**Air-driven double-bellows chemical pump: product brief**

**Who and why**
- Builders of wet benches for chip factories circulate ultrapure acids and alkalis through heated baths.
- They need a pump that adds no metal or particles and can be serviced in the bench.
- Volume: 300 a year.

**Performance**
- At least 90 L/min with an open outlet
- Works on bench air up to 7 bar and may stall against a shut outlet
- May be left standing with full air on; nothing may take a permanent set
- Liquid 5 to 100 °C. Reduced pressure is acceptable when hot: at least 4 bar at 60 °C and 2 bar at 100 °C
- One year between bellows changes at 40 L/min, running day and night

**Environment**
- HF, HCl, sulphuric acid, ammonia and peroxide
- No metal or rubber may touch the liquid
- Acid vapour outside: no exposed metal

**Fits the bench**
- Liquid tubes: 1 in PFA, 25.4 x 22.2 mm, on 1-7/16-12 flare connections, both at the front
- Inlet flooded from a bath no more than 2 m above
- Air: two 1/2 in tubes from the bench's five-port solenoid valve, which changes over in 20 ms
- The bench controller reverses that valve on 24 V end-of-stroke signals, through one four-pole M12 lead
- Stands on a flat drip tray with four M10 screws on 90 x 140 mm

**Size and service**
- At most 410 wide, 310 deep and 240 mm high, loose tubes and leads not counted
- At most 18 kg
- Check valves cleaned from above, with the liquid tubes left connected

**Cost**
- Build cost under €2,500
- No more than €10,000 spent on tooling

The designer's answer:

**What the bench asks of the pump**

The chemicals leave only fluoropolymers for wetted pieces. These are soft and they creep: I take PTFE's yield as 10 to 14 MPa. The load cases are 7 bar on every wall, full air left on at the end of the stroke, and the instant when the valve changes over and both bellows hold air.

**Decisions**

1. **Air inside the bellows, liquid round them.** With the liquid inside, the outer housings would hold air just the same, but the folds' inner grooves would hold gas at the top and dirt at the bottom. The outer grooves let both go. With air inside, the end housings stay dry and can be polypropylene (PP). PTFE heads, at about 1.35 L each, would add 1.7 kg apiece and bring the pump to 18.5 kg, over the limit. PP is also the cheaper stock.

2. **Two bellows back to back, joined by one shaft through a centre wall.** Air in one bellows empties its chamber and pulls liquid into the other, so no spring is needed. Outside link rods would need sliding air seals and more width. Seepage along a central shaft only passes from chamber to chamber.

3. **A stroke of 28 mm on bellows 162 outside and 124 inside.** The mean working area is π/12 x (162² + 162 x 124 + 124²) = 16,160 mm². Less the 30.95 mm shaft, 28 mm gives 0.43 L. At 120 cycles/min, two strokes each, that is 103 L/min. A larger diameter would shorten the stroke, but scaling the section to the full 240 mm height gives about 15.1 x (240/216)² = 18.6 kg at this length. The shorter stroke would save only some 10 mm of it, leaving no slack under 18 kg.

4. **Eight folds with 1.8 mm walls, a compromise.** A leaf spans 14 mm between roots. As a clamped strip at 7 bar it sees 0.7 x 14²/(2 x 1.8²) = 21 MPa, above yield. The stroke adds about 11 MPa, an estimate still to be tested. Walls of 2.9 mm would bring the pressure's share down to 8 MPa but raise the stroke's to about 18. More folds would ease only the stroke's share. I keep 1.8 mm for now and make a life test a condition of release. Neither wall stays under yield, so before release the bellows needs new folds that take no set at 7 bar cold, 4 bar at 60 °C and 2 bar at 100 °C. That will cost length, mass or flow. More folds alone won't do: with 2.9 mm walls and 2.5 mm gaps, even a yield of 14 MPa takes 18 x 8/(14 - 8) = 24 folds, or 24 x 2 x (2.9 + 2.5) = 259 mm for each bellows. Their depth and the stroke must change too, and whether the result fits 410 mm and still gives 90 L/min is open. The model still has the present folds.

5. **Heads screwed over threaded collars.** Air pushes each head off with 0.7 x π/4 x 172² = 16.3 kN. Metal bolts would stand in acid vapour. Eight plastic M12 bolts would carry 2 kN each on 76 mm², or 27 MPa, close to PP's yield of about 30. An M190 x 4 thread with 30 mm engaged sees under 2 MPa of shear, counting half its cylinder as thread. The collar's neck, 184.8 outside and 165 inside, averages 3.0 MPa.

6. **A dry O-ring behind a PTFE lip.** PTFE clamped only by a thread loses its grip as it creeps. A stock 164 x 4 O-ring on the air side, squeezed 25%, keeps pressing the flange's 2 mm lip on the collar. The rubber never meets the liquid. Four keys stop the flange from turning with the head.

7. **Upright ball valves inside the centre block.** Separate valve housings would add wetted joints. Each chamber has one stepped bore with two 28.575 mm balls, reseated by weight and back flow. Liquid enters the chamber through the lower of two 25 mm passages and leaves through the upper. Everything lifts out through a flush plug on top, so the tubes stay connected. The galleries are bored 22 mm, close to the tube's 22.2.

8. **PCTFE shaft and stop discs.** If both bellows hold 7 bar during changeover, they can squeeze the shaft with up to 0.7 x 16,160 = 11.3 kN. On the M27 stud's root, about 470 mm², that is 24 MPa if the threads carry it all: too much for PTFE, within PCTFE's yield of about 35. At each end a 58 mm disc lands in the centre wall. With full air it presses the PTFE at about 8 MPa if it carries everything.

9. **Inductive sensors behind closed plastic.** A 430 steel disc sits under a PP cap in each bellows' dry hub. At the stop it is 5.5 mm from a sensor that switches at 10 mm, so the signal comes 4.5 mm early and the shaft runs on while the valve changes. The sensor's holder is shut at its inner end, so a sensor can be changed without opening the air space.

**How 300 a year are made**

- *Body:* milled from a sintered PTFE block, then the collars and valve bores are turned. All passages are straight and reached from outside. The two drains are drilled before the chambers are bored, so that the drill stays in solid stock.
- *Heads:* turned from PP rod, inner boss included. Clamp face and thread are cut in one chucking to stay square.
- *Bellows:* turned from PTFE rod with narrow blades. Fold roots are rounded and the mouth is open for the boring bar.
- *Shaft, discs, slip rings, seats, cages and plugs:* turned. Cage windows are plain cross holes.
- *Fittings and flare nuts:* turned from PFA. Moulds for two threaded pieces would use up the tooling budget for only 600 of each a year, and would leave parting lines on sealing noses.
- *Targets, caps, holders and blanking plugs:* turned; the last three have standard threads.
- *Bought:* balls, O-rings, sensors with lock nuts, sealing washers, air elbows with nuts and tube stubs, sensor junction with its washer, cordset and cable tie.

**Putting it together**

1. Into each valve bore go seat, ball and inlet cage, pressed onto its step, then the outlet seat, ball and cage. The plug clamps the stack.
2. Screw in both slip rings. Hold the shaft by its flats, tighten the first stop disc and bellows on it, and pass it through.
3. Add the second disc and bellows, and tighten hub against hub with two pin spanners while both mouths are open. Stop with the keyways in line with the keys, so that no torque passes through the folds.
4. Fit targets, caps and O-rings, then screw on the heads.
5. Add blanking plugs to the heads and drains, then elbows, holders, sensors, junction, fittings and flare nuts.
6. Retighten the threads once the PTFE has settled, then leak test.

**Check against the brief**

- *90 L/min:* to be tested with the new folds. The present displacement gives 103 L/min at 120 cycles/min.
- *7 bar and stall:* missed on paper with full air and an open outlet, where the folds pass their yield. In a stall, air and liquid balance across them. Cold, the collars and their threads stay under yield by the sums above, with 0.7 x 165/(184.8 - 165) = 5.8 MPa round the neck; clamping, heat and creep must still be added.
- *Standing under full air without a set:* missed on paper. The folds reach about 32 MPa at their roots. The stops' PTFE would creep at 8 MPa and needs broader discs, which must also back the closed ends yet leave the passages open.
- *4 bar at 60 °C, 2 bar at 100 °C:* missed on paper with an open outlet. The air's share in the folds is 12 and 6 MPa before the stroke's is added, and hot PTFE yields well below its cold 10 to 14.
- *One year between bellows:* missed on paper, with the life test still to run on the new folds. Even at 1 to 3 bar across them, the present ones see about 14 to 20 MPa, at or above yield.
- *No wetted metal or rubber:* met; wetted pieces are PTFE, PFA and PCTFE.
- *No particles:* not shown. The shaft rubs in its slip rings and the balls strike their seats, so the outflow's count must be measured.
- *No exposed metal:* met; the steel targets are capped inside the heads, and what shows outside is plastic or rubber. Acid vapour attacks nylon and glass-filled PBT, though, so the sensors' cases, the junction, its washer, the lock nuts and the cable tie must change to PP or PVDF.
- *Flooded inlet:* met for 2 m, or 0.36 bar of sulphuric acid. Above about 2 bar of feed with the air off, the closed ends would take a set, as nothing backs them.
- *Liquid, air, electrical and tray connections:* met, by 1-7/16-12 flares in front, 1/2 in elbows, a four-pole M12 plug and M10 threads on 90 x 140 mm.
- *Size:* within the limits as drawn, at 367 x 277 x 216 mm over the lead's plug and the flare nuts, but open until the new folds are drawn.
- *Mass:* likewise, at about 15.1 kg as drawn.
- *Valve service from above:* met; the widest cage, 50.6 mm, passes the plug's 54 mm thread. The pump must be rinsed, its air let off and the liquid lines shut first.
- *Cost:* not costed, nor is the tooling; both need quotes before release. PP heads, stock O-rings and turned fittings serve it.

**Weak spots**

- At 90 L/min the shaft covers its last 4.5 mm in about 46 ms. If the 20 ms valve and the air together take longer to change sides, the discs touch their stops on each stroke. The changeover must be timed; if it's late, the sensors need a longer range.
- The lowest 34 mm of each chamber lies below its inlet passage. Acid left there could burn whoever unscrews a head to change a bellows, so a 6 mm drain runs from each chamber's lowest point to a blanking plug low on the front, its nose pressed into the body. Before a head comes off, the pump is rinsed with water, the air is let off and both liquid lines are shut. The valve plugs, outlet cages and outlet balls come out to let air in, and the drains are opened over the drip tray. The price is two more wetted joints, and some 60 mm of each drain is a dead end that the flow doesn't rinse, so what runs out first may still be acid. Until drain valves piped to waste replace the plugs, this hazard stays open.
- Gas above the upper passage has to be carried out by the flow. If a trial shows that it stays, each chamber needs a vent at its top.
- The collars creep, so the heads need retightening in service. The brief allows no set, so the necks must be thickened.
- If both bellows hold the full 7 bar during changeover, the hubs' PTFE threads see up to 11,300/(π x 27 x 32/2) = 8 MPa of shear, less what the shaft's shoulders take. PTFE yields in shear at about 6 to 8, so the shaft needs broader shoulders.

design.py (build123d, millimetres) builds the pieces and their assembly, and ends with product, the parts list, where each made piece names the folder of its shop programs. Its other words: bodies: what moves as one, the first standing still; joins: how the copies of a body hold; joints: a tree, each at 0 in the pose drawn; holds_by: the pair that keeps a setting, or hand, or load; stops: copies that meet at the end of a range; springs: their two ends; cables: drawn only; order: each copy with the way it comes from, and how far; show: about six seconds of the product at work; comes_out: pulls right out; in_place: wound, tied or threaded where it sits; yearly: how many are made in a year; spec: the ratings, loads, sizes and flows of such a product.

FILE: design.py
"""Air-driven double-bellows PTFE chemical pump: air inside the bellows, liquid round them."""
from math import sqrt

from build123d import *


# Threads: major diameter, pitch
HEAD_THREAD = (190, 4)  # M190x4
PLUG_THREAD = (56, 2)  # M56x2
PORT_THREAD = (36, 2)  # M36x2
FLARE_THREAD = (36.5, 2.117)  # 1-7/16-12 UN of a 1 in flare fitting
SHAFT_THREAD = (27, 2)  # M27x2
HOLDER_THREAD = (20, 1.5)  # M20x1.5
AIR_THREAD = (17.1, 1.411)  # 3/8 NPT; it seals on its 1:16 taper, but is drawn parallel
SPARE_THREAD = (13.2, 1.337)  # G1/4, parallel: its plug seals on the port's floor
M8, M8_FINE, M10, M12_FINE, M40_FINE = (8, 1.25), (8, 1), (10, 1.5), (12, 1), (40, 1.5)

PRESS, PLUG_PRESS = 0.1, 0.3  # sealing interference of fittings, drain plugs and inlet cages, and of the valve plugs' hollow tongues

# Body
BODY_W, BODY_L, BODY_H = 126, 198, 216
BODY_ROUND, BODY_CHAMFER = 4, 1
AXIS_Z = BODY_H / 2
NOTCH, NOTCH_DEPTH = 20, 12
SCALLOP_X, SCALLOP_R, SCALLOP_DEPTH = -19, 17, 7
SCALLOP_H = 40
COLLAR_X = 113.5  # sealing face at the end of the threaded collars
PILOT_D, PILOT_X, COLLAR_CHAMFER = 184, 104, 3  # a plain end starts the head square on its thread
COLLAR_RELIEF_D, COLLAR_RELIEF_L, COLLAR_RELIEF_R = 184.8, 8, 2.5
KEY_AT, KEY_ID, KEY_H = 61.5, 177, 3.5  # four keys on each collar keep the bellows from turning with the head
CHAMBER_D, CHAMBER_FILLET, WALL_X = 165, 3, 30  # liquid chambers and the centre wall's faces
PASSAGE_D, PASSAGE_Z = 25, (72, 123)  # a chamber fills low, by its inlet ball, and empties high, under its outlet ball
SHAFT_HOLE = 32.5
MOUNT_PITCH, MOUNT_TAPPED, MOUNT_DRILLED = (90, 140), 23, 27  # four M10 underneath, for the bench's screws
PORT_PITCH = 144
PORT_Z = (AXIS_Z - PORT_PITCH / 2, AXIS_Z + PORT_PITCH / 2)  # inlet, outlet
FLOW_D = 22  # bore of a 1 in tube
DRAIN_D, DRAIN_X, DRAIN_Z, DRAIN_END = 6, 34, 25, 5  # runs beside the M10 holes to just past the chamber's lowest line
DRAIN_TAPPED, DRAIN_DRILLED = 10, 12

# Check valves
VALVE_Y, VALVE_FLOOR, VALVE_STEP, RISER_D = 43, 52, 140, 21
LOWER_D, LAND_D, LAND_L, UPPER_D = 44, 50, 8, 51
GALLERY_L = BODY_L / 2 + VALVE_Y + FLOW_D / 2
BALL_D = 28.575  # 1-1/8 in
SEAT_D, SEAT_H, SEAT_CHAMFER, SEAT_LEAD, SEAT_LEAD_H = 36, 8, 0.5, 1.2, 3
POCKET_D, POCKET_H, POCKET_LEAD = SEAT_D + 0.6, SEAT_H + 0.1, 1  # the seat floats and centres on its ball
CAGE_BORE, CAGE_ROOF, WINDOW_D, WINDOW_Z = 30, 32, 16, 12  # heights over the seat
CAGE_D, CAGE_H, CAGE_WAIST, CAGE_FOOT = UPPER_D - 0.4, 41, 40, 3
INLET_HEAD_D, INLET_HEAD_H, INLET_WAIST, INLET_FOOT_D, THROAT_DEPTH = LAND_D + PRESS, 18, 37, LOWER_D - 0.4, 45
INLET_HANG = 0.2  # the inlet cage hangs clear of the floor: its head takes the delivery pressure to the step
INLET_Z, CAGE_Z = VALVE_FLOOR + INLET_HANG, VALVE_STEP + INLET_HEAD_H
INLET_H, INLET_SEAT = CAGE_Z - INLET_Z, SEAT_H - INLET_HANG
INLET_WINDOWS = [z - INLET_Z for z in PASSAGE_Z]
BALL_Z = SEAT_H - SEAT_CHAMFER + sqrt(BALL_D**2 - FLOW_D**2) / 2
BALL_LIFT = SEAT_H + CAGE_ROOF - sqrt(BALL_D**2 - M8[0]**2) / 2 - BALL_Z

# Valve plugs
PLUG_TONGUE_D, PLUG_TONGUE_ID, PLUG_TONGUE, PLUG_THREAD_L = UPPER_D + PLUG_PRESS, 47, 7, 12
PLUG_SEAT = CAGE_Z + CAGE_H
PLUG_H = BODY_H - PLUG_SEAT + PLUG_TONGUE
PLUG_TAPPED, PLUG_CHAMFER = 13, 1.3
PIN_D, PIN_DEPTH, PIN_CIRCLE = 4, 6, 35
PLUG_TURN = (69, 22)

# Bellows and shaft
STROKE = 28
DISC_D, DISC_T, DISC_HOLE = 58, 4, 27.2  # keeps the closed end 1.5 off the wall's passages
RECESS_D, STOP_X = DISC_D + 2, 23  # the disc lands in a recess of the centre wall
CONE_D, CONE_H = 104, 4.5  # the closed end thickens toward its hub, and the wall is dished to match
BELLOWS_X = STOP_X + STROKE / 2 + DISC_T  # closed end at mid-stroke
LIP_D, LIP_H, FLANGE_Z = 170, 0.5, COLLAR_X - BELLOWS_X
FLANGE_D, FLANGE_T, FLANGE_CHAMFER, KEYWAY_AT, KEYWAY_R = 184, 6.5, 4, KEY_AT - 0.2, 2
ORING_ID, ORING_CORD, GLAND_W, GLAND_DEPTH = 164, 4, 5.3, 3  # on the air side, 80 Shore A, squeezed 25%
GLAND_D = ORING_ID + 2 * ORING_CORD
BELLOWS_OD, BELLOWS_ID, BELLOWS_L = 162, 124, FLANGE_Z + FLANGE_T
FOLDS, FOLD_WALL, FOLD_CREST, FOLD_GAP, FOLD_ROOT = 8, 1.8, 2.5, 2.5, 0.9
FOLD_DEPTH = (BELLOWS_OD - BELLOWS_ID) / 2 - FOLD_CREST
FOLD_PITCH = 2 * (FOLD_WALL + FOLD_GAP)
OUTER_GROOVES = [FLANGE_Z - FOLD_GAP / 2 - i * FOLD_PITCH for i in reversed(range(FOLDS))]
INNER_GROOVES = [z + FOLD_PITCH / 2 for z in OUTER_GROOVES[:-1]]
BELLOWS_END, HUB_D, HUB_TOP, HUB_FILLET = 13.5, 70, 50, 4
HUB_PIN_D, HUB_PIN_DEPTH, HUB_PIN_CIRCLE = 5, 10, 52  # two pin spanners tighten the bellows against each other
SHAFT_D, SHAFT_L, SHAFT_FLATS, SHAFT_FLATS_L = 30.95, 2 * STOP_X + STROKE, 27, 10
STUD_L, STUD_TAPPED, STUD_DRILLED = 36, 35, 38
RING_L, RING_NOSE_D, RING_NOSE_L, RING_TAPPED, RING_CORE_L = 15.5, 36, 5, 11.3, 13.5  # the nose centres the slip ring in the wall
RING_ID, RING_LIP_ID, RING_LIP_D, RING_LIP_L, RING_LAND = 31.3, 31, 33, 4.5, 2.5
RING_X = STOP_X - RING_L - 0.5
NICK_D, NICK_DEPTH, NICK_CIRCLE = 4, 3, 39  # for a pin key, in slip rings and target caps

# Sensor targets
TARGET_D, TARGET_T, SKIN = 30, 6, 1.5  # 5.5 from its sensor at the stop; the sensor switches 4.5 before
WELL_DEPTH, WELL_TAPPED = TARGET_T + SKIN, 5.2
CAP_L, CAP_NOSE_D, CAP_NOSE_L, CAP_BORE = WELL_DEPTH - 0.5, 38, 2.5, TARGET_D + 0.5

# Air heads
HEAD_D, HEAD_L, HEAD_CHAMFER = 214, 78, 5
HEAD_X = BODY_W / 2 + 1
FACE_X = HEAD_X + HEAD_L
HEAD_DEPTH = BELLOWS_X + BELLOWS_L - HEAD_X  # its floor clamps the bellows flange
HEAD_TAPPED, HEAD_FILLET, PORT_SINK = 40, 5, 0.9
BOSS_D, BOSS_Z = 112, 43  # inside the bellows' mouth, a boss makes the end wall 35 thick
AIR_TAPPED, AIR_DRILL = 12.5, 15.1  # tapped to the NPT gauge only
SPARE_TAPPED, SPARE_BORE = 11.5, 6
AIR_AT, SPARE_AT, JUNCTION_AT = (16, 68), (-22, 10), (-4, -76)  # across and up the end face
BLIND_AT, BLIND_D, BLIND_DEPTH = ((-16, 61), (-43, 12)), 5, 8  # for accessories; a strap wrench turns the head
JUNCTION_STUD, JUNCTION_TAPPED, JUNCTION_DRILLED = 18, 17.5, 19

# Sensor holders and what else the heads carry
WASHER_D, WASHER_T = 26, 1.7  # 2 thick as bought, drawn as the holder squeezes it
HOLDER_D, HOLDER_L, HOLDER_STUB = 25, 21, HEAD_L - BOSS_Z + WASHER_T
SENSOR_L, SENSOR_NOSE, SENSOR_GAP = 60, 6, 0.5
HOLDER_MOUTH_D, HOLDER_MOUTH_L, HOLDER_TAPPED = 12.5, 24, 52
SLOT_W, SLOT_DEPTH = 2, 2.5
BLANK_L, BLANK_NOSE_D, BLANK_NOSE_L = 16, 9, 6.5
ELBOW_D, ELBOW_BORE, ELBOW_IN, ELBOW_PROUD, ELBOW_OUT, ELBOW_LEG = 14.5, 9.5, 10, 6, 18, 25
ELBOW_PAD, ELBOW_FLATS = (6, 10), 16
HEAD_TURN, ELBOW_TURN = (0, -100), (-5, 190)  # where the threads come tight, right and left
AIR_NUT_AT, AIR_NUT_L, AIR_NUT_AF, AIR_NUT_THREAD = 13, 16, 22, (19, 1.27)  # 3/4-20
AIR_TUBE_D, AIR_TUBE_L = 12.7, 60  # a stub of the 1/2 in tube that runs to the bench's solenoid valve
JUNCTION_D, JUNCTION_L, JUNCTION_WASHER_T = 18, 12, 2
CORD_PLUG_L, CORD_THREAD_L = 38, 8

# Liquid fittings and flare nuts, for 1 in PFA tube 25.4 x 22.2
SOCKET_D, SOCKET_L = 30, 25
TONGUE_D, TONGUE_L, STUB_L = SOCKET_D + PRESS, 8, SOCKET_L + 0.3  # the tongue bottoms before the collar
PORT_TAPPED, PORT_DRILLED = 18, 21
FITTING_COLLAR_D, FITTING_COLLAR_L, FITTING_FLATS = 46, 5, 42
BARREL_D, BARREL_L = 41, 24
FLARE_THREAD_END, NOSE_D, NOSE_END, NOSE_CHAMFER = 45, 27, 58, 2
RELIEF_D, RELIEF_L = 33, 4
NUT_D, NUT_L, NUT_AT, NUT_CHAMFER = 55, 46, 25, 2
NUT_TAPPED, NUT_CORE_L, FLARE_D, TUBE_HOLE = 22, 26, 30.4, 25.8
NUT_CONE_Z = 32  # the cone squeezes the flared tube on the nose, by 25% when the nut meets the barrel
MOUTH_D, MOUTH_L = 33, 7
GRIPS, GRIP_D, GRIP_DEPTH, GRIP_L = 12, 5, 1.7, 28  # round-bottomed grooves

UP = (Align.CENTER, Align.CENTER, Align.MIN)


def core(thread):
    """Diameter of the hole that a thread is cut into."""
    return round(thread[0] - thread[1], 1)


def rod(d, z0, z1):
    return Solid.make_cylinder(d / 2, z1 - z0, Plane.XY.offset(z0))


def rims(part, d, *heights):
    """The circular edges of diameter d at these heights."""
    return [e for e in part.edges().filter_by(GeomType.CIRCLE)
            if abs(2 * e.radius - d) < 1e-3 and any(abs(e.arc_center.Z - z) < 1e-3 for z in heights)]


def windows(z):
    """Places for two cross holes at this height."""
    return Locations(Pos(0, 0, z) * Rot(90, 0, 0), Pos(0, 0, z) * Rot(0, 90, 0))


def side(s, x):
    """The plane across the pump's axis at x, looking outward on the right (1) or left (-1)."""
    return Plane((s * x, 0, AXIS_Z), x_dir=(0, s, 0), z_dir=(s, 0, 0))


def port(z, out=0):
    return Plane((0, -BODY_L / 2 - out, z), x_dir=(1, 0, 0), z_dir=(0, -1, 0))


def make_body():
    with BuildPart() as p:
        Box(BODY_W, BODY_L, BODY_H, align=UP)
        chamfer(p.faces().filter_by(Axis.X).edges(), BODY_CHAMFER)
        with BuildSketch(side(1, 0)) as outline:
            Rectangle(BODY_L, BODY_H)
            fillet(outline.vertices().group_by(Axis.Y)[-1].sort_by(Axis.X)[0], BODY_ROUND)
        extrude(amount=BODY_W, both=True, mode=Mode.INTERSECT)
        with BuildSketch(port(0)):
            Polygon((BODY_W / 2 - NOTCH, 0), (BODY_W / 2, 0), (BODY_W / 2, NOTCH), align=None)
        extrude(amount=-NOTCH_DEPTH, mode=Mode.SUBTRACT)
        with Locations((SCALLOP_X, BODY_L / 2 + SCALLOP_R - SCALLOP_DEPTH, BODY_H)):
            Hole(SCALLOP_R, SCALLOP_H)
        with Locations(Rot(180, 0, 0)), GridLocations(*MOUNT_PITCH, 2, 2):
            CounterBoreHole(core(M10) / 2, M10[0] / 2, MOUNT_TAPPED, MOUNT_DRILLED)
        for s in (1, -1):
            # Collar with its thread relief and keys
            section, axis = Plane((0, 0, AXIS_Z), x_dir=(s, 0, 0)), Axis((0, 0, AXIS_Z), (1, 0, 0))
            r, x = HEAD_THREAD[0] / 2, BODY_W / 2
            with BuildSketch(section) as collar:
                Polygon((WALL_X, 0), (COLLAR_X, 0), (COLLAR_X, PILOT_D / 2), (PILOT_X, PILOT_D / 2), (PILOT_X - COLLAR_CHAMFER, r),
                        (x + COLLAR_RELIEF_L, r), (x + COLLAR_RELIEF_L, COLLAR_RELIEF_D / 2), (x, COLLAR_RELIEF_D / 2),
                        (x, r), (WALL_X, r), align=None)
                fillet([v for v in collar.vertices() if abs(2 * v.Y - COLLAR_RELIEF_D) < 1e-3], COLLAR_RELIEF_R)
            revolve(axis=axis)
            with BuildSketch(side(s, COLLAR_X)):
                Circle(PILOT_D / 2)
                Circle(KEY_ID / 2, mode=Mode.SUBTRACT)
                for turn in (0, 90):
                    Rectangle(2 * KEY_AT, 2 * r, turn, mode=Mode.SUBTRACT)
            extrude(amount=KEY_H)
            # Chamber with its dished floor, disc recess, slip ring seat, and the passages to this side's valve bore
            with BuildSketch(section) as chamber:
                r = CHAMBER_D / 2
                Polygon((WALL_X - CONE_H, 0), (COLLAR_X, 0), (COLLAR_X, r + 0.5), (COLLAR_X - 0.5, r), (WALL_X, r),
                        (WALL_X, CONE_D / 2), (WALL_X - CONE_H, HUB_D / 2), align=None)
                fillet(chamber.vertices().sort_by_distance((WALL_X, r))[0], CHAMBER_FILLET)
            revolve(axis=axis, mode=Mode.SUBTRACT)
            with Locations(side(s, STOP_X)):
                CounterBoreHole(core(M40_FINE) / 2, M40_FINE[0] / 2, RING_TAPPED, RING_CORE_L)
                Hole(RING_NOSE_D / 2, STOP_X - RING_X)
            with Locations(side(s, WALL_X)):
                CounterBoreHole(SHAFT_HOLE / 2, RECESS_D / 2, WALL_X - STOP_X, WALL_X)
                with Locations(*[(-VALVE_Y, z - AXIS_Z) for z in PASSAGE_Z]):
                    Hole(PASSAGE_D / 2, WALL_X)
            # Stepped valve bore, its throat to the inlet gallery, and the plug's thread
            with Locations((0, s * VALVE_Y, BODY_H)):
                Hole(RISER_D / 2, BODY_H - PORT_Z[0])
                CounterBoreHole(LOWER_D / 2, LAND_D / 2, BODY_H - VALVE_STEP, BODY_H - VALVE_FLOOR)
                CounterBoreHole(UPPER_D / 2, core(PLUG_THREAD) / 2, BODY_H - PLUG_SEAT, BODY_H - VALVE_STEP - LAND_L)
                CounterSinkHole(PLUG_THREAD[0] / 2, PLUG_THREAD[0] / 2 + PLUG_CHAMFER, PLUG_TAPPED, 90)
            with Locations((0, s * VALVE_Y, VALVE_STEP + LAND_L - 1)):
                Cone(LAND_D / 2, UPPER_D / 2, 1, align=UP, mode=Mode.SUBTRACT)
        chamfer(rims(p, UPPER_D, PLUG_SEAT), 0.5)
        # Inlet and outlet galleries, each with a socket and a thread for its fitting
        with Locations(*[port(z) for z in PORT_Z]):
            CounterBoreHole(FLOW_D / 2, SOCKET_D / 2, SOCKET_L, GALLERY_L)
            CounterBoreHole(core(PORT_THREAD) / 2, PORT_THREAD[0] / 2, PORT_TAPPED, PORT_DRILLED)
        # A drain from each chamber's lowest point, with a tight socket for its plug's nose
        with Locations(port(DRAIN_Z)), GridLocations(2 * DRAIN_X, 0, 2, 1):
            CounterBoreHole(DRAIN_D / 2, core(SPARE_THREAD) / 2, DRAIN_DRILLED, BODY_L / 2 + DRAIN_END)
            Hole((BLANK_NOSE_D - PRESS) / 2, BLANK_L)
            CounterSinkHole(SPARE_THREAD[0] / 2, SPARE_THREAD[0] / 2 + PORT_SINK, DRAIN_TAPPED, 90)
    return p.part


def make_air_head():
    with BuildPart() as p:
        Cylinder(HEAD_D / 2, HEAD_L, align=UP)
        chamfer(rims(p, HEAD_D, 0, HEAD_L), HEAD_CHAMFER)
        Hole(core(HEAD_THREAD) / 2, HEAD_DEPTH)
        Hole(HEAD_THREAD[0] / 2, HEAD_TAPPED)
        add(rod(BOSS_D, BOSS_Z, HEAD_DEPTH))
        fillet(rims(p, core(HEAD_THREAD), HEAD_DEPTH) + rims(p, BOSS_D, HEAD_DEPTH), HEAD_FILLET)
        chamfer(rims(p, HEAD_THREAD[0], 0), 1)
        with Locations((0, 0, HEAD_L)):
            for at, size, depth in (((0, 0), HOLDER_THREAD, HEAD_L), (AIR_AT, AIR_THREAD, AIR_TAPPED), (SPARE_AT, SPARE_THREAD, SPARE_TAPPED)):
                with Locations(at):
                    CounterSinkHole(size[0] / 2, size[0] / 2 + PORT_SINK, depth, 90)
            with Locations(AIR_AT):
                Hole(AIR_DRILL / 2)
            with Locations(SPARE_AT):
                CounterBoreHole(SPARE_BORE / 2, core(SPARE_THREAD) / 2, BLANK_L)
            with Locations(*BLIND_AT):
                Hole(BLIND_D / 2, BLIND_DEPTH)
            with Locations(JUNCTION_AT):
                CounterBoreHole(core(M8_FINE) / 2, M8_FINE[0] / 2, JUNCTION_TAPPED, JUNCTION_DRILLED)
    return p.part


def make_bellows():
    """Closed end on z = 0, flange at the top, at its free length."""
    with BuildPart() as p:
        with BuildSketch(Plane.XZ):
            Polygon((0, 0), (HUB_D / 2, 0), (CONE_D / 2, CONE_H), (BELLOWS_OD / 2, CONE_H), (BELLOWS_OD / 2, FLANGE_Z),
                    (LIP_D / 2, FLANGE_Z), (LIP_D / 2, FLANGE_Z + LIP_H), (FLANGE_D / 2, FLANGE_Z + LIP_H), (FLANGE_D / 2, BELLOWS_L),
                    (BELLOWS_OD / 2 - FOLD_CREST, BELLOWS_L), (BELLOWS_OD / 2 - FOLD_CREST, FLANGE_Z + FOLD_WALL),
                    (BELLOWS_ID / 2, FLANGE_Z + FOLD_WALL), (BELLOWS_ID / 2, BELLOWS_END), (HUB_D / 2, BELLOWS_END),
                    (HUB_D / 2, HUB_TOP), (0, HUB_TOP), align=None)
            # Folds: grooves with round roots, from outside and inside in turn
            with Locations(*[(BELLOWS_OD / 2, z) for z in OUTER_GROOVES]):
                SlotOverall(2 * FOLD_DEPTH, FOLD_GAP, mode=Mode.SUBTRACT)
            with Locations(*[(BELLOWS_ID / 2, z) for z in INNER_GROOVES]):
                RectangleRounded(2 * FOLD_DEPTH, FOLD_GAP, FOLD_ROOT, mode=Mode.SUBTRACT)
        revolve(axis=Axis.Z)
        fillet(rims(p, HUB_D, BELLOWS_END), HUB_FILLET)
        fillet(rims(p, BELLOWS_OD - 2 * FOLD_CREST, FLANGE_Z + FOLD_WALL), FOLD_GAP / 2)
        chamfer(rims(p, FLANGE_D, BELLOWS_L), FLANGE_CHAMFER)
        # Flange: the O-ring's groove and four keyways
        with BuildSketch(Plane.XY.offset(BELLOWS_L)):
            Circle(GLAND_D / 2)
            Circle(GLAND_D / 2 - GLAND_W, mode=Mode.SUBTRACT)
        extrude(amount=-GLAND_DEPTH, mode=Mode.SUBTRACT)
        with BuildSketch(Plane.XY.offset(BELLOWS_L)), GridLocations(3 * KEYWAY_AT, 3 * KEYWAY_AT, 2, 2):
            RectangleRounded(KEYWAY_AT, KEYWAY_AT, KEYWAY_R)
        extrude(amount=-FLANGE_T, mode=Mode.SUBTRACT)
        # Hub: blind threads for the shaft on the wet side and the target cap on the dry side
        with Locations(Rot(180, 0, 0)):
            CounterBoreHole(core(SHAFT_THREAD) / 2, SHAFT_THREAD[0] / 2, STUD_TAPPED, STUD_DRILLED)
        with Locations((0, 0, HUB_TOP)):
            CounterBoreHole(core(M40_FINE) / 2, M40_FINE[0] / 2, WELL_TAPPED, WELL_DEPTH)
            with PolarLocations(HUB_PIN_CIRCLE / 2, 2):
                Hole(HUB_PIN_D / 2, HUB_PIN_DEPTH)
    return p.part


def make_link_shaft():
    """Once both flanges are keyed it can't work loose: turning either way tightens one of its ends."""
    end = SHAFT_L / 2 + STUD_L
    with BuildPart() as p:
        Cylinder(SHAFT_D / 2, SHAFT_L)
        chamfer(p.edges().filter_by(GeomType.CIRCLE), 0.5)
        add(rod(SHAFT_THREAD[0], -end, end))
        chamfer(rims(p, SHAFT_THREAD[0], -end, end), 1.5)
        with GridLocations(SHAFT_FLATS + SHAFT_D, 0, 2, 1):
            Box(SHAFT_D, SHAFT_D, SHAFT_FLATS_L, mode=Mode.SUBTRACT)
    return p.part


def make_stop_disc():
    with BuildPart() as p:
        Cylinder(DISC_D / 2, DISC_T, align=UP)
        Hole(DISC_HOLE / 2)
    return p.part


def make_slip_ring():
    """Guides the shaft with room for cold and heat; chamber pressure closes its thin lip on the shaft."""
    top = RING_L - RING_LIP_L
    with BuildPart() as p:
        add([rod(RING_NOSE_D, 0, RING_NOSE_L), rod(M40_FINE[0], RING_NOSE_L, top), rod(RING_LIP_D, top, RING_L)])
        Hole(RING_LIP_ID / 2)
        Hole(RING_ID / 2, top)
        with Locations((0, 0, top)):
            Cone(RING_ID / 2, RING_LIP_ID / 2, RING_LIP_L - RING_LAND, align=UP, mode=Mode.SUBTRACT)
        chamfer(rims(p, RING_ID, 0) + rims(p, RING_NOSE_D, 0), 0.5)
        chamfer(rims(p, M40_FINE[0], RING_NOSE_L), 1)
        with Locations((0, 0, top)), PolarLocations(NICK_CIRCLE / 2, 2):
            Hole(NICK_D / 2, NICK_DEPTH)
    return p.part


def make_seat_ring():
    with BuildPart() as p:
        Cylinder(SEAT_D / 2, SEAT_H - SEAT_LEAD_H, align=UP)
        with Locations((0, 0, SEAT_H - SEAT_LEAD_H)):
            Cone(SEAT_D / 2, SEAT_D / 2 - SEAT_LEAD, SEAT_LEAD_H, align=UP)  # leads it into the inlet cage
        Hole(FLOW_D / 2)
        chamfer(rims(p, FLOW_D, SEAT_H), SEAT_CHAMFER)
    return p.part


def make_inlet_cage():
    """Its foot covers the inlet seat and its head carries the outlet seat. An M8 rod pulls it out."""
    with BuildPart() as p:
        add([rod(INLET_FOOT_D, 0, INLET_SEAT + CAGE_FOOT), rod(INLET_WAIST, 0, INLET_H), rod(INLET_HEAD_D, INLET_H - INLET_HEAD_H, INLET_H)])
        Hole(POCKET_D / 2, POCKET_H)
        Hole(CAGE_BORE / 2, INLET_SEAT + CAGE_ROOF)
        Hole(M8[0] / 2)
        with Locations((0, 0, INLET_H)):
            CounterBoreHole(FLOW_D / 2, POCKET_D / 2, POCKET_H, THROAT_DEPTH)
        chamfer(rims(p, INLET_FOOT_D, 0) + rims(p, INLET_HEAD_D, INLET_H - INLET_HEAD_H), 0.5)
        chamfer(rims(p, POCKET_D, 0, INLET_H), POCKET_LEAD)
        for z in INLET_WINDOWS:
            with windows(z):
                Hole(WINDOW_D / 2)
    return p.part


def make_valve_cage():
    """Guides the outlet ball. It slides into its bore, and the plug clamps it on the inlet cage."""
    with BuildPart() as p:
        add([rod(CAGE_D, 0, CAGE_FOOT), rod(CAGE_WAIST, 0, CAGE_H)])
        chamfer(rims(p, CAGE_D, 0) + rims(p, CAGE_WAIST, CAGE_H), 0.5)
        Hole(CAGE_BORE / 2, CAGE_ROOF)
        Hole(M8[0] / 2)
        with windows(WINDOW_Z):
            Hole(WINDOW_D / 2)
    return p.part


def make_valve_plug():
    """It stops on the cages alone. Its tongue is hollow, so that the liquid presses it against the bore."""
    with BuildPart() as p:
        add([rod(PLUG_TONGUE_D, 0, PLUG_H), rod(PLUG_THREAD[0], PLUG_H - PLUG_THREAD_L, PLUG_H)])
        Hole(PLUG_TONGUE_ID / 2, PLUG_TONGUE)
        chamfer(rims(p, PLUG_THREAD[0], PLUG_H), PLUG_CHAMFER)
        chamfer(rims(p, PLUG_THREAD[0], PLUG_H - PLUG_THREAD_L), 0.8)
        chamfer(rims(p, PLUG_TONGUE_D, 0), 0.5)
        with Locations((0, 0, PLUG_H)), PolarLocations(PIN_CIRCLE / 2, 4):
            Hole(PIN_D / 2, PIN_DEPTH)
    return p.part


def make_liquid_fitting():
    """Collar on z = 0, port thread and tongue below it, flare nose at the top."""
    with BuildPart() as p:
        with BuildSketch():
            Circle(FITTING_COLLAR_D / 2)
            Rectangle(FITTING_FLATS, FITTING_COLLAR_D + 2, mode=Mode.INTERSECT)
        extrude(amount=FITTING_COLLAR_L)
        add([rod(TONGUE_D, -STUB_L, 0), rod(PORT_THREAD[0], TONGUE_L - STUB_L, -RELIEF_L)])
        add([rod(RELIEF_D, -RELIEF_L, BARREL_L + RELIEF_L), rod(BARREL_D, 0, BARREL_L)])
        add([rod(FLARE_THREAD[0], BARREL_L + RELIEF_L, FLARE_THREAD_END), rod(NOSE_D, 0, NOSE_END)])
        chamfer(rims(p, PORT_THREAD[0], TONGUE_L - STUB_L) + rims(p, FLARE_THREAD[0], FLARE_THREAD_END), 1.5)
        chamfer(rims(p, NOSE_D, NOSE_END), NOSE_CHAMFER)
        chamfer(rims(p, TONGUE_D, -STUB_L), 0.5)
        Hole(FLOW_D / 2)
    return p.part


def make_flare_nut():
    with BuildPart() as p:
        Cylinder(NUT_D / 2, NUT_L, align=UP)
        chamfer(rims(p, NUT_D, 0, NUT_L), NUT_CHAMFER)
        Hole(FLARE_THREAD[0] / 2, NUT_TAPPED)
        Hole(core(FLARE_THREAD) / 2, NUT_CORE_L)
        chamfer(rims(p, FLARE_THREAD[0], 0), 1)
        with Locations(Pos(0, 0, NUT_CONE_Z) * Rot(180, 0, 0)):
            CounterSinkHole(TUBE_HOLE / 2, FLARE_D / 2, NUT_L, 90)
        with Locations((0, 0, NUT_L)):
            Hole(MOUTH_D / 2, MOUTH_L)
            with PolarLocations((NUT_D + GRIP_D) / 2 - GRIP_DEPTH, GRIPS, 180 / GRIPS):
                Hole(GRIP_D / 2, GRIP_L)
    return p.part


def make_target():
    with BuildPart() as p:
        Cylinder(TARGET_D / 2, TARGET_T, align=UP)
    return p.part


def make_target_cap():
    with BuildPart() as p:
        add([rod(CAP_NOSE_D, 0, CAP_NOSE_L), rod(M40_FINE[0], CAP_NOSE_L, CAP_L)])
        chamfer(rims(p, M40_FINE[0], CAP_NOSE_L), 0.5)
        Hole(CAP_BORE / 2, CAP_L - SKIN)
        with Locations((0, 0, CAP_L)), PolarLocations(NICK_CIRCLE / 2, 2):
            Hole(NICK_D / 2, NICK_DEPTH)
    return p.part


def make_sensor_holder():
    """Shut at its inner end: the sensor reads through the skin and no air gets out."""
    with BuildPart() as p:
        Cylinder(HOLDER_D / 2, HOLDER_L, align=UP)
        add(rod(HOLDER_THREAD[0], -HOLDER_STUB, 0))
        chamfer(rims(p, HOLDER_D, HOLDER_L) + rims(p, HOLDER_THREAD[0], -HOLDER_STUB), 1)
        with Locations((0, 0, HOLDER_L)):
            Hole(core(M12_FINE) / 2, HOLDER_L + HOLDER_STUB - SKIN)
            CounterBoreHole(M12_FINE[0] / 2, HOLDER_MOUTH_D / 2, HOLDER_MOUTH_L, HOLDER_TAPPED)
    return p.part


def make_blanking_plug():
    with BuildPart() as p:
        add([rod(BLANK_NOSE_D, 0, BLANK_NOSE_L), rod(SPARE_THREAD[0], BLANK_NOSE_L, BLANK_L)])
        chamfer(rims(p, SPARE_THREAD[0], BLANK_NOSE_L), 1)
        chamfer(rims(p, BLANK_NOSE_D, 0), 0.3)
        with Locations((0, 0, BLANK_L)):
            Box(SLOT_W, 2 * SPARE_THREAD[0], 2 * SLOT_DEPTH, mode=Mode.SUBTRACT)
    return p.part


# Bought parts

def make_check_ball():
    with BuildPart() as p:
        Sphere(BALL_D / 2)
    return p.part


def make_o_ring():
    with BuildPart() as p:
        Torus((ORING_ID + ORING_CORD) / 2, ORING_CORD / 2)
    return p.part


def make_washer(bore, d, thick):
    with BuildPart() as p:
        Cylinder(d / 2, thick, align=UP)
        Hole(bore / 2)
    return p.part


def make_sensor():
    with BuildPart() as p:
        add([rod(10.5, 0, SENSOR_NOSE), rod(M12_FINE[0], SENSOR_NOSE, SENSOR_L)])
    return p.part


def make_lock_nut():
    with BuildPart() as p:
        with BuildSketch():
            RegularPolygon(17 / 2, 6, major_radius=False)
        extrude(amount=4)
        Hole(M12_FINE[0] / 2)
    return p.part


def make_air_elbow():
    """Its pipe thread points down; its tube leg runs along +x."""
    with BuildPart() as p:
        add([rod(AIR_THREAD[0], -ELBOW_IN, ELBOW_PROUD), rod(ELBOW_D, 0, ELBOW_OUT)])
        with Locations((0, 0, ELBOW_OUT - 2)):
            Box(ELBOW_PAD[0], ELBOW_FLATS, ELBOW_PAD[1])  # spanner pads
        with Locations(Pos(0, 0, ELBOW_OUT) * Rot(0, 90, 0)):
            Sphere(ELBOW_D / 2 + 0.5)
            add([rod(ELBOW_D + 0.5, 0, ELBOW_LEG), rod(AIR_NUT_THREAD[0], AIR_NUT_AT - 1, ELBOW_LEG)])
            add([rod(ELBOW_BORE, -5, ELBOW_LEG), rod(AIR_TUBE_D, AIR_NUT_AT, ELBOW_LEG)], mode=Mode.SUBTRACT)
        add(rod(ELBOW_BORE + 1, -ELBOW_IN, ELBOW_OUT + 1), mode=Mode.SUBTRACT)
    return p.part


def make_air_nut():
    with BuildPart() as p:
        Cylinder(0.58 * AIR_NUT_AF, AIR_NUT_L, align=UP)
        chamfer(p.edges().filter_by(GeomType.CIRCLE), 2.2)
        with BuildSketch():
            RegularPolygon(AIR_NUT_AF / 2, 6, major_radius=False)
        extrude(amount=AIR_NUT_L, mode=Mode.INTERSECT)
        Hole(AIR_NUT_THREAD[0] / 2, ELBOW_LEG - AIR_NUT_AT)
        Hole(AIR_TUBE_D / 2)
    return p.part


def make_junction():
    with BuildPart() as p:
        Cylinder(JUNCTION_D / 2, JUNCTION_L, align=UP)
        fillet(p.edges().filter_by(GeomType.CIRCLE), 1.5)
        add([rod(M8_FINE[0], -JUNCTION_STUD, 0), rod(M12_FINE[0], JUNCTION_L, JUNCTION_L + CORD_THREAD_L)])
    return p.part


def make_cord_plug():
    with BuildPart() as p:
        with BuildSketch(Plane.XZ):
            Polygon((0, 0), (7.5, 0), (7.5, 4), (9, 6), (9, 14), (6, 29), (5, 29), (5, 30), (5.5, 30), (5.5, 33),
                    (4.5, 33), (4.5, 34), (5, 34), (5, CORD_PLUG_L), (0, CORD_PLUG_L), align=None)
        revolve(axis=Axis.Z)
        Hole(M12_FINE[0] / 2, CORD_THREAD_L)
    return p.part


def make_cable_tie():
    with BuildPart() as p:
        Cylinder(5.5, 2.5)
        with Locations((6, 0, 0)):
            Box(4, 4.5, 4)
    return p.part

SIDES = (1, -1)
VALVES = [(-s * VALVE_Y, z) for s in SIDES for z in (VALVE_FLOOR, CAGE_Z - POCKET_H)]
CAGES = ["Inlet cage-1", "Valve cage-1", "Inlet cage-2", "Valve cage-2"]
BALLS = ["right inlet", "right outlet", "left inlet", "left outlet"]
NUTS = ["inlet nut", "outlet nut"]
FITTING_AT = STUB_L - SOCKET_L
NUT_TIGHT = 360 * (FITTING_AT + BARREL_L - NUT_AT) / FLARE_THREAD[1]
HUB_X = BELLOWS_X + HUB_TOP
HOLDER_X = FACE_X + WASHER_T
SENSOR_X = HOLDER_X - HOLDER_STUB + SKIN + SENSOR_GAP
JUNCTION_X = FACE_X + JUNCTION_WASHER_T
TIE_AT = (162, 10, 56)
HEADS = [side(s, HEAD_X).location * Rot(0, 0, a) for s, a in zip(SIDES, HEAD_TURN)]
BLANKS = [*[at * Pos(*SPARE_AT, HEAD_L - BLANK_L) for at in HEADS],  # the heads' spare ports, then the drains
          *[port(DRAIN_Z, -BLANK_L).location * Pos(s * DRAIN_X, 0, 0) for s in SIDES]]
ELBOWS = [at * Pos(*AIR_AT, HEAD_L) * Rot(0, 0, a) for at, a in zip(HEADS, ELBOW_TURN)]
AIR_LEGS = [at * Pos(AIR_NUT_AT, 0, ELBOW_OUT) * Rot(0, 90, 0) for at in ELBOWS]

if __name__ == "__main__":
    head, bellows, ring, seat, ball = make_air_head(), make_bellows(), make_slip_ring(), make_seat_ring(), make_check_ball()
    cage, plug, fitting, nut = make_valve_cage(), make_valve_plug(), make_liquid_fitting(), make_flare_nut()
    disc, target, cap, holder = make_stop_disc(), make_target(), make_target_cap(), make_sensor_holder()
    sensor, lock_nut, blank, elbow, air_nut = make_sensor(), make_lock_nut(), make_blanking_plug(), make_air_elbow(), make_air_nut()
    inlet_cage, o_ring = make_inlet_cage(), make_o_ring()
    washer, air_tube = make_washer(HOLDER_THREAD[0] + 0.5, WASHER_D, WASHER_T), make_washer(ELBOW_BORE, AIR_TUBE_D, AIR_TUBE_L)
    assembly = Compound(children=[
        Location() * make_body(),  # Body-1
        *[Pos(0, y, z) * seat for y, z in VALVES],  # Seat ring
        *[Pos(0, y, z + BALL_Z) * ball for y, z in VALVES],  # Check ball
        *[Pos(0, -s * VALVE_Y, INLET_Z) * inlet_cage for s in SIDES],  # Inlet cage
        *[Pos(0, -s * VALVE_Y, CAGE_Z) * cage for s in SIDES],  # Valve cage
        *[Pos(0, -s * VALVE_Y, BODY_H - PLUG_H) * Rot(0, 0, a) * plug for s, a in zip(SIDES, PLUG_TURN)],  # Valve plug
        *[port(z, FITTING_AT).location * fitting for z in PORT_Z],  # Liquid fitting
        *[port(z, NUT_AT).location * nut for z in PORT_Z],  # Flare nut
        *[side(s, RING_X).location * ring for s in SIDES],  # Slip ring
        side(1, 0).location * make_link_shaft(),  # Link shaft-1
        *[side(s, SHAFT_L / 2).location * disc for s in SIDES],  # Stop disc
        *[side(s, BELLOWS_X).location * bellows for s in SIDES],  # Bellows
        *[side(s, HUB_X - WELL_DEPTH).location * target for s in SIDES],  # Target
        *[side(s, HUB_X - CAP_L).location * cap for s in SIDES],  # Target cap
        *[side(s, HEAD_X + HEAD_DEPTH - GLAND_DEPTH / 2).location * o_ring for s in SIDES],  # O-ring
        *[at * head for at in HEADS],  # Air head
        *[side(s, FACE_X).location * washer for s in SIDES],  # Seal washer
        *[side(s, HOLDER_X).location * holder for s in SIDES],  # Sensor holder
        *[side(s, SENSOR_X).location * sensor for s in SIDES],  # Proximity sensor
        *[side(s, HOLDER_X + HOLDER_L).location * lock_nut for s in SIDES],  # Lock nut
        *[at * blank for at in BLANKS],  # Blanking plug
        *[at * elbow for at in ELBOWS],  # Air elbow
        *[at * air_nut for at in AIR_LEGS],  # Air nut
        *[at * air_tube for at in AIR_LEGS],  # Air tube
        side(1, FACE_X).location * Pos(JUNCTION_AT) * make_washer(8.4, 24, JUNCTION_WASHER_T),  # Junction washer-1
        side(1, JUNCTION_X).location * Pos(JUNCTION_AT) * make_junction(),  # Sensor junction-1
        side(1, JUNCTION_X + JUNCTION_L).location * Pos(JUNCTION_AT) * make_cord_plug(),  # Cord plug-1
        Pos(TIE_AT) * make_cable_tie(),  # Cable tie-1
    ])


def thread(size, male, z0, z1, at=(0, 0), plane=Plane.XY):
    a, b = (list(plane.from_local_coords((*at, z))) for z in (z0, z1))
    return {"male": male, "d": size[0], "pitch": size[1], "from": a, "to": b}


def made(folder, material, finish, *threads):
    return {"folder": folder, "material": material, "finish": finish, "threads": list(threads)}


def bought(name, material, finish, grams, *threads):
    return {"bought": name, "material": material, "finish": finish, "grams": grams, "threads": list(threads)}


def cable(d, finish, *route):
    return {"d": d, "finish": finish, "through": [["frame", at, way] for at, way in route]}


def pumping(s):
    """The shaft moves toward side s: that chamber fills while the other one delivers."""
    lifted = ("right inlet", "left outlet") if s > 0 else ("left inlet", "right outlet")
    return [{"move": {name: BALL_LIFT * (name in lifted) for name in BALLS}, "seconds": 0.2},
            {"move": {"stroke": s * STROKE / 2}, "seconds": 0.9}]


def put(way, travel, n, *names):
    return [{"put": [f"{name}-{n}"], "from": list(way), "travel": travel} for name in names]


WHITE, MILKY, TAN, YELLOW = "#eeeef0 plastic", "#d5d8de plastic", "#a39d80 plastic", "#d9a616 plastic"
SENSOR_END, LEAD_X, LOW_Z = SENSOR_X + SENSOR_L, JUNCTION_X + JUNCTION_L / 2, AXIS_Z + JUNCTION_AT[1]
NOSE_Y = -BODY_L / 2 - FITTING_AT - NOSE_END
INLET, OUTLET = ([0, NOSE_Y + 3, z] for z in PORT_Z)
WETTED = {"Body": 1, "Bellows": 2, "Link shaft": 1, "Stop disc": 2, "Slip ring": 2, "Seat ring": 4, "Check ball": 4,
          "Inlet cage": 2, "Valve cage": 2, "Valve plug": 2, "Liquid fitting": 2}

product = {
    "name": "Air-driven PTFE double-bellows chemical pump",
    "yearly": 300,
    "pieces": {
        "Body": made("body", "PTFE", WHITE,
                     *[thread(HEAD_THREAD, True, PILOT_X, BODY_W / 2 + COLLAR_RELIEF_L, plane=side(s, 0)) for s in SIDES],
                     *[thread(PLUG_THREAD, False, BODY_H, BODY_H - PLUG_TAPPED, (0, s * VALVE_Y)) for s in SIDES],
                     *[thread(M40_FINE, False, STOP_X, STOP_X - RING_TAPPED, plane=side(s, 0)) for s in SIDES],
                     *[thread(M10, False, 0, MOUNT_TAPPED, tuple(at.position)[:2]) for at in GridLocations(*MOUNT_PITCH, 2, 2)],
                     *[thread(PORT_THREAD, False, 0, -PORT_TAPPED, plane=port(z)) for z in PORT_Z],
                     *[thread(SPARE_THREAD, False, 0, -DRAIN_TAPPED, (s * DRAIN_X, 0), port(DRAIN_Z)) for s in SIDES]),
        "Air head": made("air_head", "PP", TAN, thread(HEAD_THREAD, False, 0, HEAD_TAPPED),
                         thread(HOLDER_THREAD, False, HEAD_L, BOSS_Z), thread(AIR_THREAD, False, HEAD_L, HEAD_L - AIR_TAPPED, AIR_AT),
                         thread(SPARE_THREAD, False, HEAD_L, HEAD_L - SPARE_TAPPED, SPARE_AT),
                         thread(M8_FINE, False, HEAD_L, HEAD_L - JUNCTION_TAPPED, JUNCTION_AT)),
        # Modified PTFE, for its flex life
        "Bellows": made("bellows", "PTFE", WHITE, thread(SHAFT_THREAD, False, 0, STUD_TAPPED),
                        thread(M40_FINE, False, HUB_TOP, HUB_TOP - WELL_TAPPED)),
        "Link shaft": made("link_shaft", "PCTFE", MILKY,
                           *[thread(SHAFT_THREAD, True, s * (SHAFT_L / 2 + DISC_T), s * (SHAFT_L / 2 + STUD_L)) for s in SIDES]),
        "Stop disc": made("stop_disc", "PCTFE", MILKY),
        "Slip ring": made("slip_ring", "PTFE", WHITE, thread(M40_FINE, True, RING_L - RING_LIP_L, RING_NOSE_L)),
        "Seat ring": made("seat_ring", "PTFE", WHITE),
        "Inlet cage": made("inlet_cage", "PTFE", WHITE, thread(M8, False, INLET_H - THROAT_DEPTH, INLET_SEAT + CAGE_ROOF)),
        "Valve cage": made("valve_cage", "PTFE", WHITE, thread(M8, False, CAGE_H, CAGE_ROOF)),
        "Valve plug": made("valve_plug", "PTFE", WHITE, thread(PLUG_THREAD, True, PLUG_H, PLUG_H - PLUG_THREAD_L)),
        "Liquid fitting": made("liquid_fitting", "PFA", MILKY, thread(PORT_THREAD, True, -RELIEF_L, TONGUE_L - STUB_L),
                               thread(FLARE_THREAD, True, BARREL_L + RELIEF_L, FLARE_THREAD_END)),
        "Flare nut": made("flare_nut", "PFA", WHITE, thread(FLARE_THREAD, False, 0, NUT_TAPPED)),
        "Target": made("target", "stainless steel 430", "stainless steel"),
        "Target cap": made("target_cap", "PP", TAN, thread(M40_FINE, True, CAP_L, CAP_NOSE_L)),
        "Sensor holder": made("sensor_holder", "PP", TAN, thread(HOLDER_THREAD, True, 0, -HOLDER_STUB),
                              thread(M12_FINE, False, HOLDER_L - HOLDER_MOUTH_L, HOLDER_L - HOLDER_TAPPED)),
        "Blanking plug": made("blanking_plug", "PTFE", WHITE, thread(SPARE_THREAD, True, BLANK_L, BLANK_NOSE_L)),
        "Check ball": bought("ground PTFE ball 1-1/8 in", "PTFE", WHITE, 27),
        "O-ring": bought(f"ORING {ORING_ID}x{ORING_CORD}", "rubber FKM", "black rubber", 12),
        "Seal washer": bought("PTFE sealing washer DIN 7603 A 20 x 26 x 2", "PTFE", WHITE, 1),
        "Proximity sensor": bought("inductive proximity sensor M12x1 x 60, non-flush, 10 mm range, factor 1, PNP, 24 V 0.3 W", "PBT-GF30",
                                   "black plastic", 20, thread(M12_FINE, True, SENSOR_L, SENSOR_NOSE)),
        "Lock nut": bought("sensor lock nut M12x1, 17 across flats x 4", "PA6", "black plastic", 1, thread(M12_FINE, False, 0, 4)),
        "Air elbow": bought("PP compression elbow, 3/8 NPT x 1/2 in tube", "PP", WHITE, 9, thread(AIR_THREAD, True, ELBOW_PROUD, -ELBOW_IN),
                            thread(AIR_NUT_THREAD, True, AIR_NUT_AT - 1, ELBOW_LEG, (0, ELBOW_OUT), Plane.YZ)),
        "Air nut": bought("PP compression nut with grip sleeve, 1/2 in tube", "PP", WHITE, 4,
                          thread(AIR_NUT_THREAD, False, 0, ELBOW_LEG - AIR_NUT_AT)),
        "Air tube": bought("PFA tube 1/2 x 3/8 in", "PFA", "clear", 10),
        "Junction washer": bought("nylon washer DIN 9021 8.4 x 24 x 2", "PA6", WHITE, 1),
        "Sensor junction": bought("two-sensor junction, M12 4-pole connector, M8x1 stud, 24 V", "PA6", "black plastic", 10,
                                  thread(M8_FINE, True, 0, -JUNCTION_STUD), thread(M12_FINE, True, JUNCTION_L, JUNCTION_L + CORD_THREAD_L)),
        "Cable tie": bought("cable tie 2.5 x 100", "PA6", WHITE, 0.2),
        "Cord plug": bought("M12 4-pole cordset, moulded plug, 24 V", "PVC", YELLOW, 15, thread(M12_FINE, False, 0, CORD_THREAD_L)),
    },
    "bodies": {
        "frame": ["Body-1"],
        # Only a bellows' closed end travels; its flange stands still, keyed and clamped between body and head
        "shaft": ["Link shaft-1", *[f"{name}-{n}" for name in ("Stop disc", "Bellows", "Target", "Target cap") for n in (1, 2)]],
        **{name: [f"Check ball-{n}"] for n, name in enumerate(BALLS, 1)},
        **{name: [f"Flare nut-{n}"] for n, name in enumerate(NUTS, 1)},
    },
    "joins": [*[[f"{name}-{n}", "Body-1", "press"] for name in ("Inlet cage", "Valve plug") for n in (1, 2)],
              *[[f"Air nut-{n}", f"Air tube-{n}", "crimp"] for n in (1, 2)]],
    "joints": [
        {"name": "stroke", "type": "slide", "on": "frame", "moves": "shaft", "at": [0, 0, AXIS_Z], "axis": [1, 0, 0],
         "range": [-STROKE / 2, STROKE / 2], "holds_by": "load"},
        *[{"name": name, "type": "slide", "on": "frame", "moves": name, "at": [0, y, z + BALL_Z], "axis": [0, 0, 1],
           "range": [0, BALL_LIFT], "holds_by": "load"} for name, (y, z) in zip(BALLS, VALVES)],
        # In use each nut clamps and seals the bench's flared tube, which is left off
        *[{"name": name, "type": "screw", "on": "frame", "moves": name, "at": [0, NOSE_Y, z], "axis": [0, -1, 0],
           "pitch": FLARE_THREAD[1], "range": [NUT_TIGHT, 3600], "comes_out": True} for name, z in zip(NUTS, PORT_Z)],
    ],
    "stops": [
        *[{"joint": "stroke", "at": -s * STROKE / 2, "between": [f"Stop disc-{n}", "Body-1"]} for n, s in enumerate(SIDES, 1)],
        *[{"joint": name, "at": at, "between": [f"Check ball-{n}", stop]}
          for n, name in enumerate(BALLS, 1) for at, stop in ((0, f"Seat ring-{n}"), (BALL_LIFT, CAGES[n - 1]))],
        *[{"joint": name, "at": NUT_TIGHT, "between": [f"Flare nut-{n}", f"Liquid fitting-{n}"]} for n, name in enumerate(NUTS, 1)],
    ],
    # The folds flex like springs, free at mid-stroke, but air drives the shaft both ways
    "springs": [{"copy": f"Bellows-{n}", "from": ["frame", [s * (BELLOWS_X + BELLOWS_L), 0, AXIS_Z]],
                 "to": ["shaft", [s * BELLOWS_X, 0, AXIS_Z]]} for n, s in enumerate(SIDES, 1)],
    # The yellow lead brings 24 V and returns both signals; a black lead runs from the junction to each sensor.
    "cables": [
        cable(7, "black rubber", ([SENSOR_END, 0, AXIS_Z], [1, 0, 0]), ([174, 6, 88], [-0.4, 0.2, -1]), (TIE_AT, [0, 0, -1]),
              ([155, 16, 35], [-1, 0, -1]), ([LEAD_X, JUNCTION_AT[0] + JUNCTION_D / 2, LOW_Z], [0, -1, -0.3])),
        cable(7, "black rubber", ([-SENSOR_END, 0, AXIS_Z], [-1, 0, 0]), ([-165, 70, 45], [0.3, 1, -1]),
              ([-100, 140, 4], [1, 0.1, 0]), ([90, 142, 4], [1, 0, 0]), ([135, 122, 6], [0.5, -1, 0.3]),
              ([151, 78, 38], [0.3, -1, 0.7]), ([158, 30, 62], [0, -1, -0.2]), ([LEAD_X, JUNCTION_AT[0], LOW_Z + JUNCTION_D / 2], [0, -0.2, -1])),
        cable(6, YELLOW, ([JUNCTION_X + JUNCTION_L + CORD_PLUG_L, JUNCTION_AT[0], LOW_Z], [1, 0, 0]),
              ([210, 28, 14], [0.2, 1, -0.4]), ([218, 90, 3], [0.1, 1, 0])),
    ],
    "order": [
        {"put": ["Body-1"]},
        *[{"put": [copy], "from": [0, 0, 1], "travel": BODY_H}
          for n, cage in enumerate(CAGES, 1) for copy in (f"Seat ring-{n}", f"Check ball-{n}", cage)],
        *[step for n in (1, 2) for step in put((0, 0, 1), 30, n, "Valve plug")],
        *[step for n, s in enumerate(SIDES, 1) for step in put((s, 0, 0), 100, n, "Slip ring")],
        *put((1, 0, 0), 200, 1, "Link shaft"),
        *[step for n, s in enumerate(SIDES, 1) for step in put(
            (s, 0, 0), 100, n, "Stop disc", "Bellows", "Target", "Target cap", "O-ring", "Air head", "Blanking plug", "Air elbow",
            "Seal washer", "Sensor holder", "Proximity sensor", "Lock nut")],
        *[step for n, at in enumerate(AIR_LEGS, 1) for step in put(at.z_axis.direction, 30, n, "Air nut", "Air tube")],
        *put((1, 0, 0), 30, 1, "Junction washer", "Sensor junction", "Cord plug"),
        {"put": ["Cable tie-1"], "in_place": "tied"},
        *[step for n in (3, 4) for step in put((0, -1, 0), 50, n, "Blanking plug")],
        *[step for n in (1, 2) for step in put((0, -1, 0), 50, n, "Liquid fitting", "Flare nut")],
    ],
    "show": [*[{"move": dict.fromkeys(NUTS, angle), "seconds": 0.6} for angle in (720, 0)],
             *[move for s in SIDES * 2 for move in pumping(s)], {"move": dict.fromkeys(["stroke", *BALLS], 0), "seconds": 0.6}],
    "spec": {
        "bar": 7, "range_c": [5, 100], "volts": 24, "watts": 0.6, "grams": 15100,
        "wetted": [*[f"{name}-{n + 1}" for name, count in WETTED.items() for n in range(count)], "Blanking plug-3", "Blanking plug-4"],
        "meets": ["HF", "HCl", "H2SO4", "NH4OH", "H2O2"],
        "mates": [*[[f"Liquid fitting-{n}", "flare 1 in, 1-7/16-12", [0, NOSE_Y, z], [0, -1, 0]] for n, z in enumerate(PORT_Z, 1)],
                  *[[f"Air head-{n}", "3/8 NPT", list(at.position), list(at.z_axis.direction)] for n, at in enumerate(ELBOWS, 1)],
                  ["Body-1", "M10"]],
        "flows": [
            # In the valves the bore is the area of a ring gap or of four windows
            *[{"of": "acid", "bar": 7, "in": INLET, "out": OUTLET, "bore": 20, "open": dict.fromkeys(pair, BALL_LIFT),
               "shut": dict.fromkeys(pair, 0)} for pair in (BALLS[:2], BALLS[2:])],
            *[{"of": "air", "bar": 7, "in": list((at * Pos(0, 0, AIR_TUBE_L - 3)).position), "out": [s * 75, 0, AXIS_Z + 47], "bore": 9}
              for s, at in zip(SIDES, AIR_LEGS)],
        ],
        # Running, a bellows bears only the air's lead over the liquid; left standing on its stop, it bears all of the air.
        "loads": [{"in": name, "bar": 7} for name in ("Body-1", "Air head-1", "Air head-2", "Bellows-1", "Bellows-2")],
        "work": [{"drive": "stroke", "by": "fluid", "out": "stroke", "travel": STROKE}],
    },
}
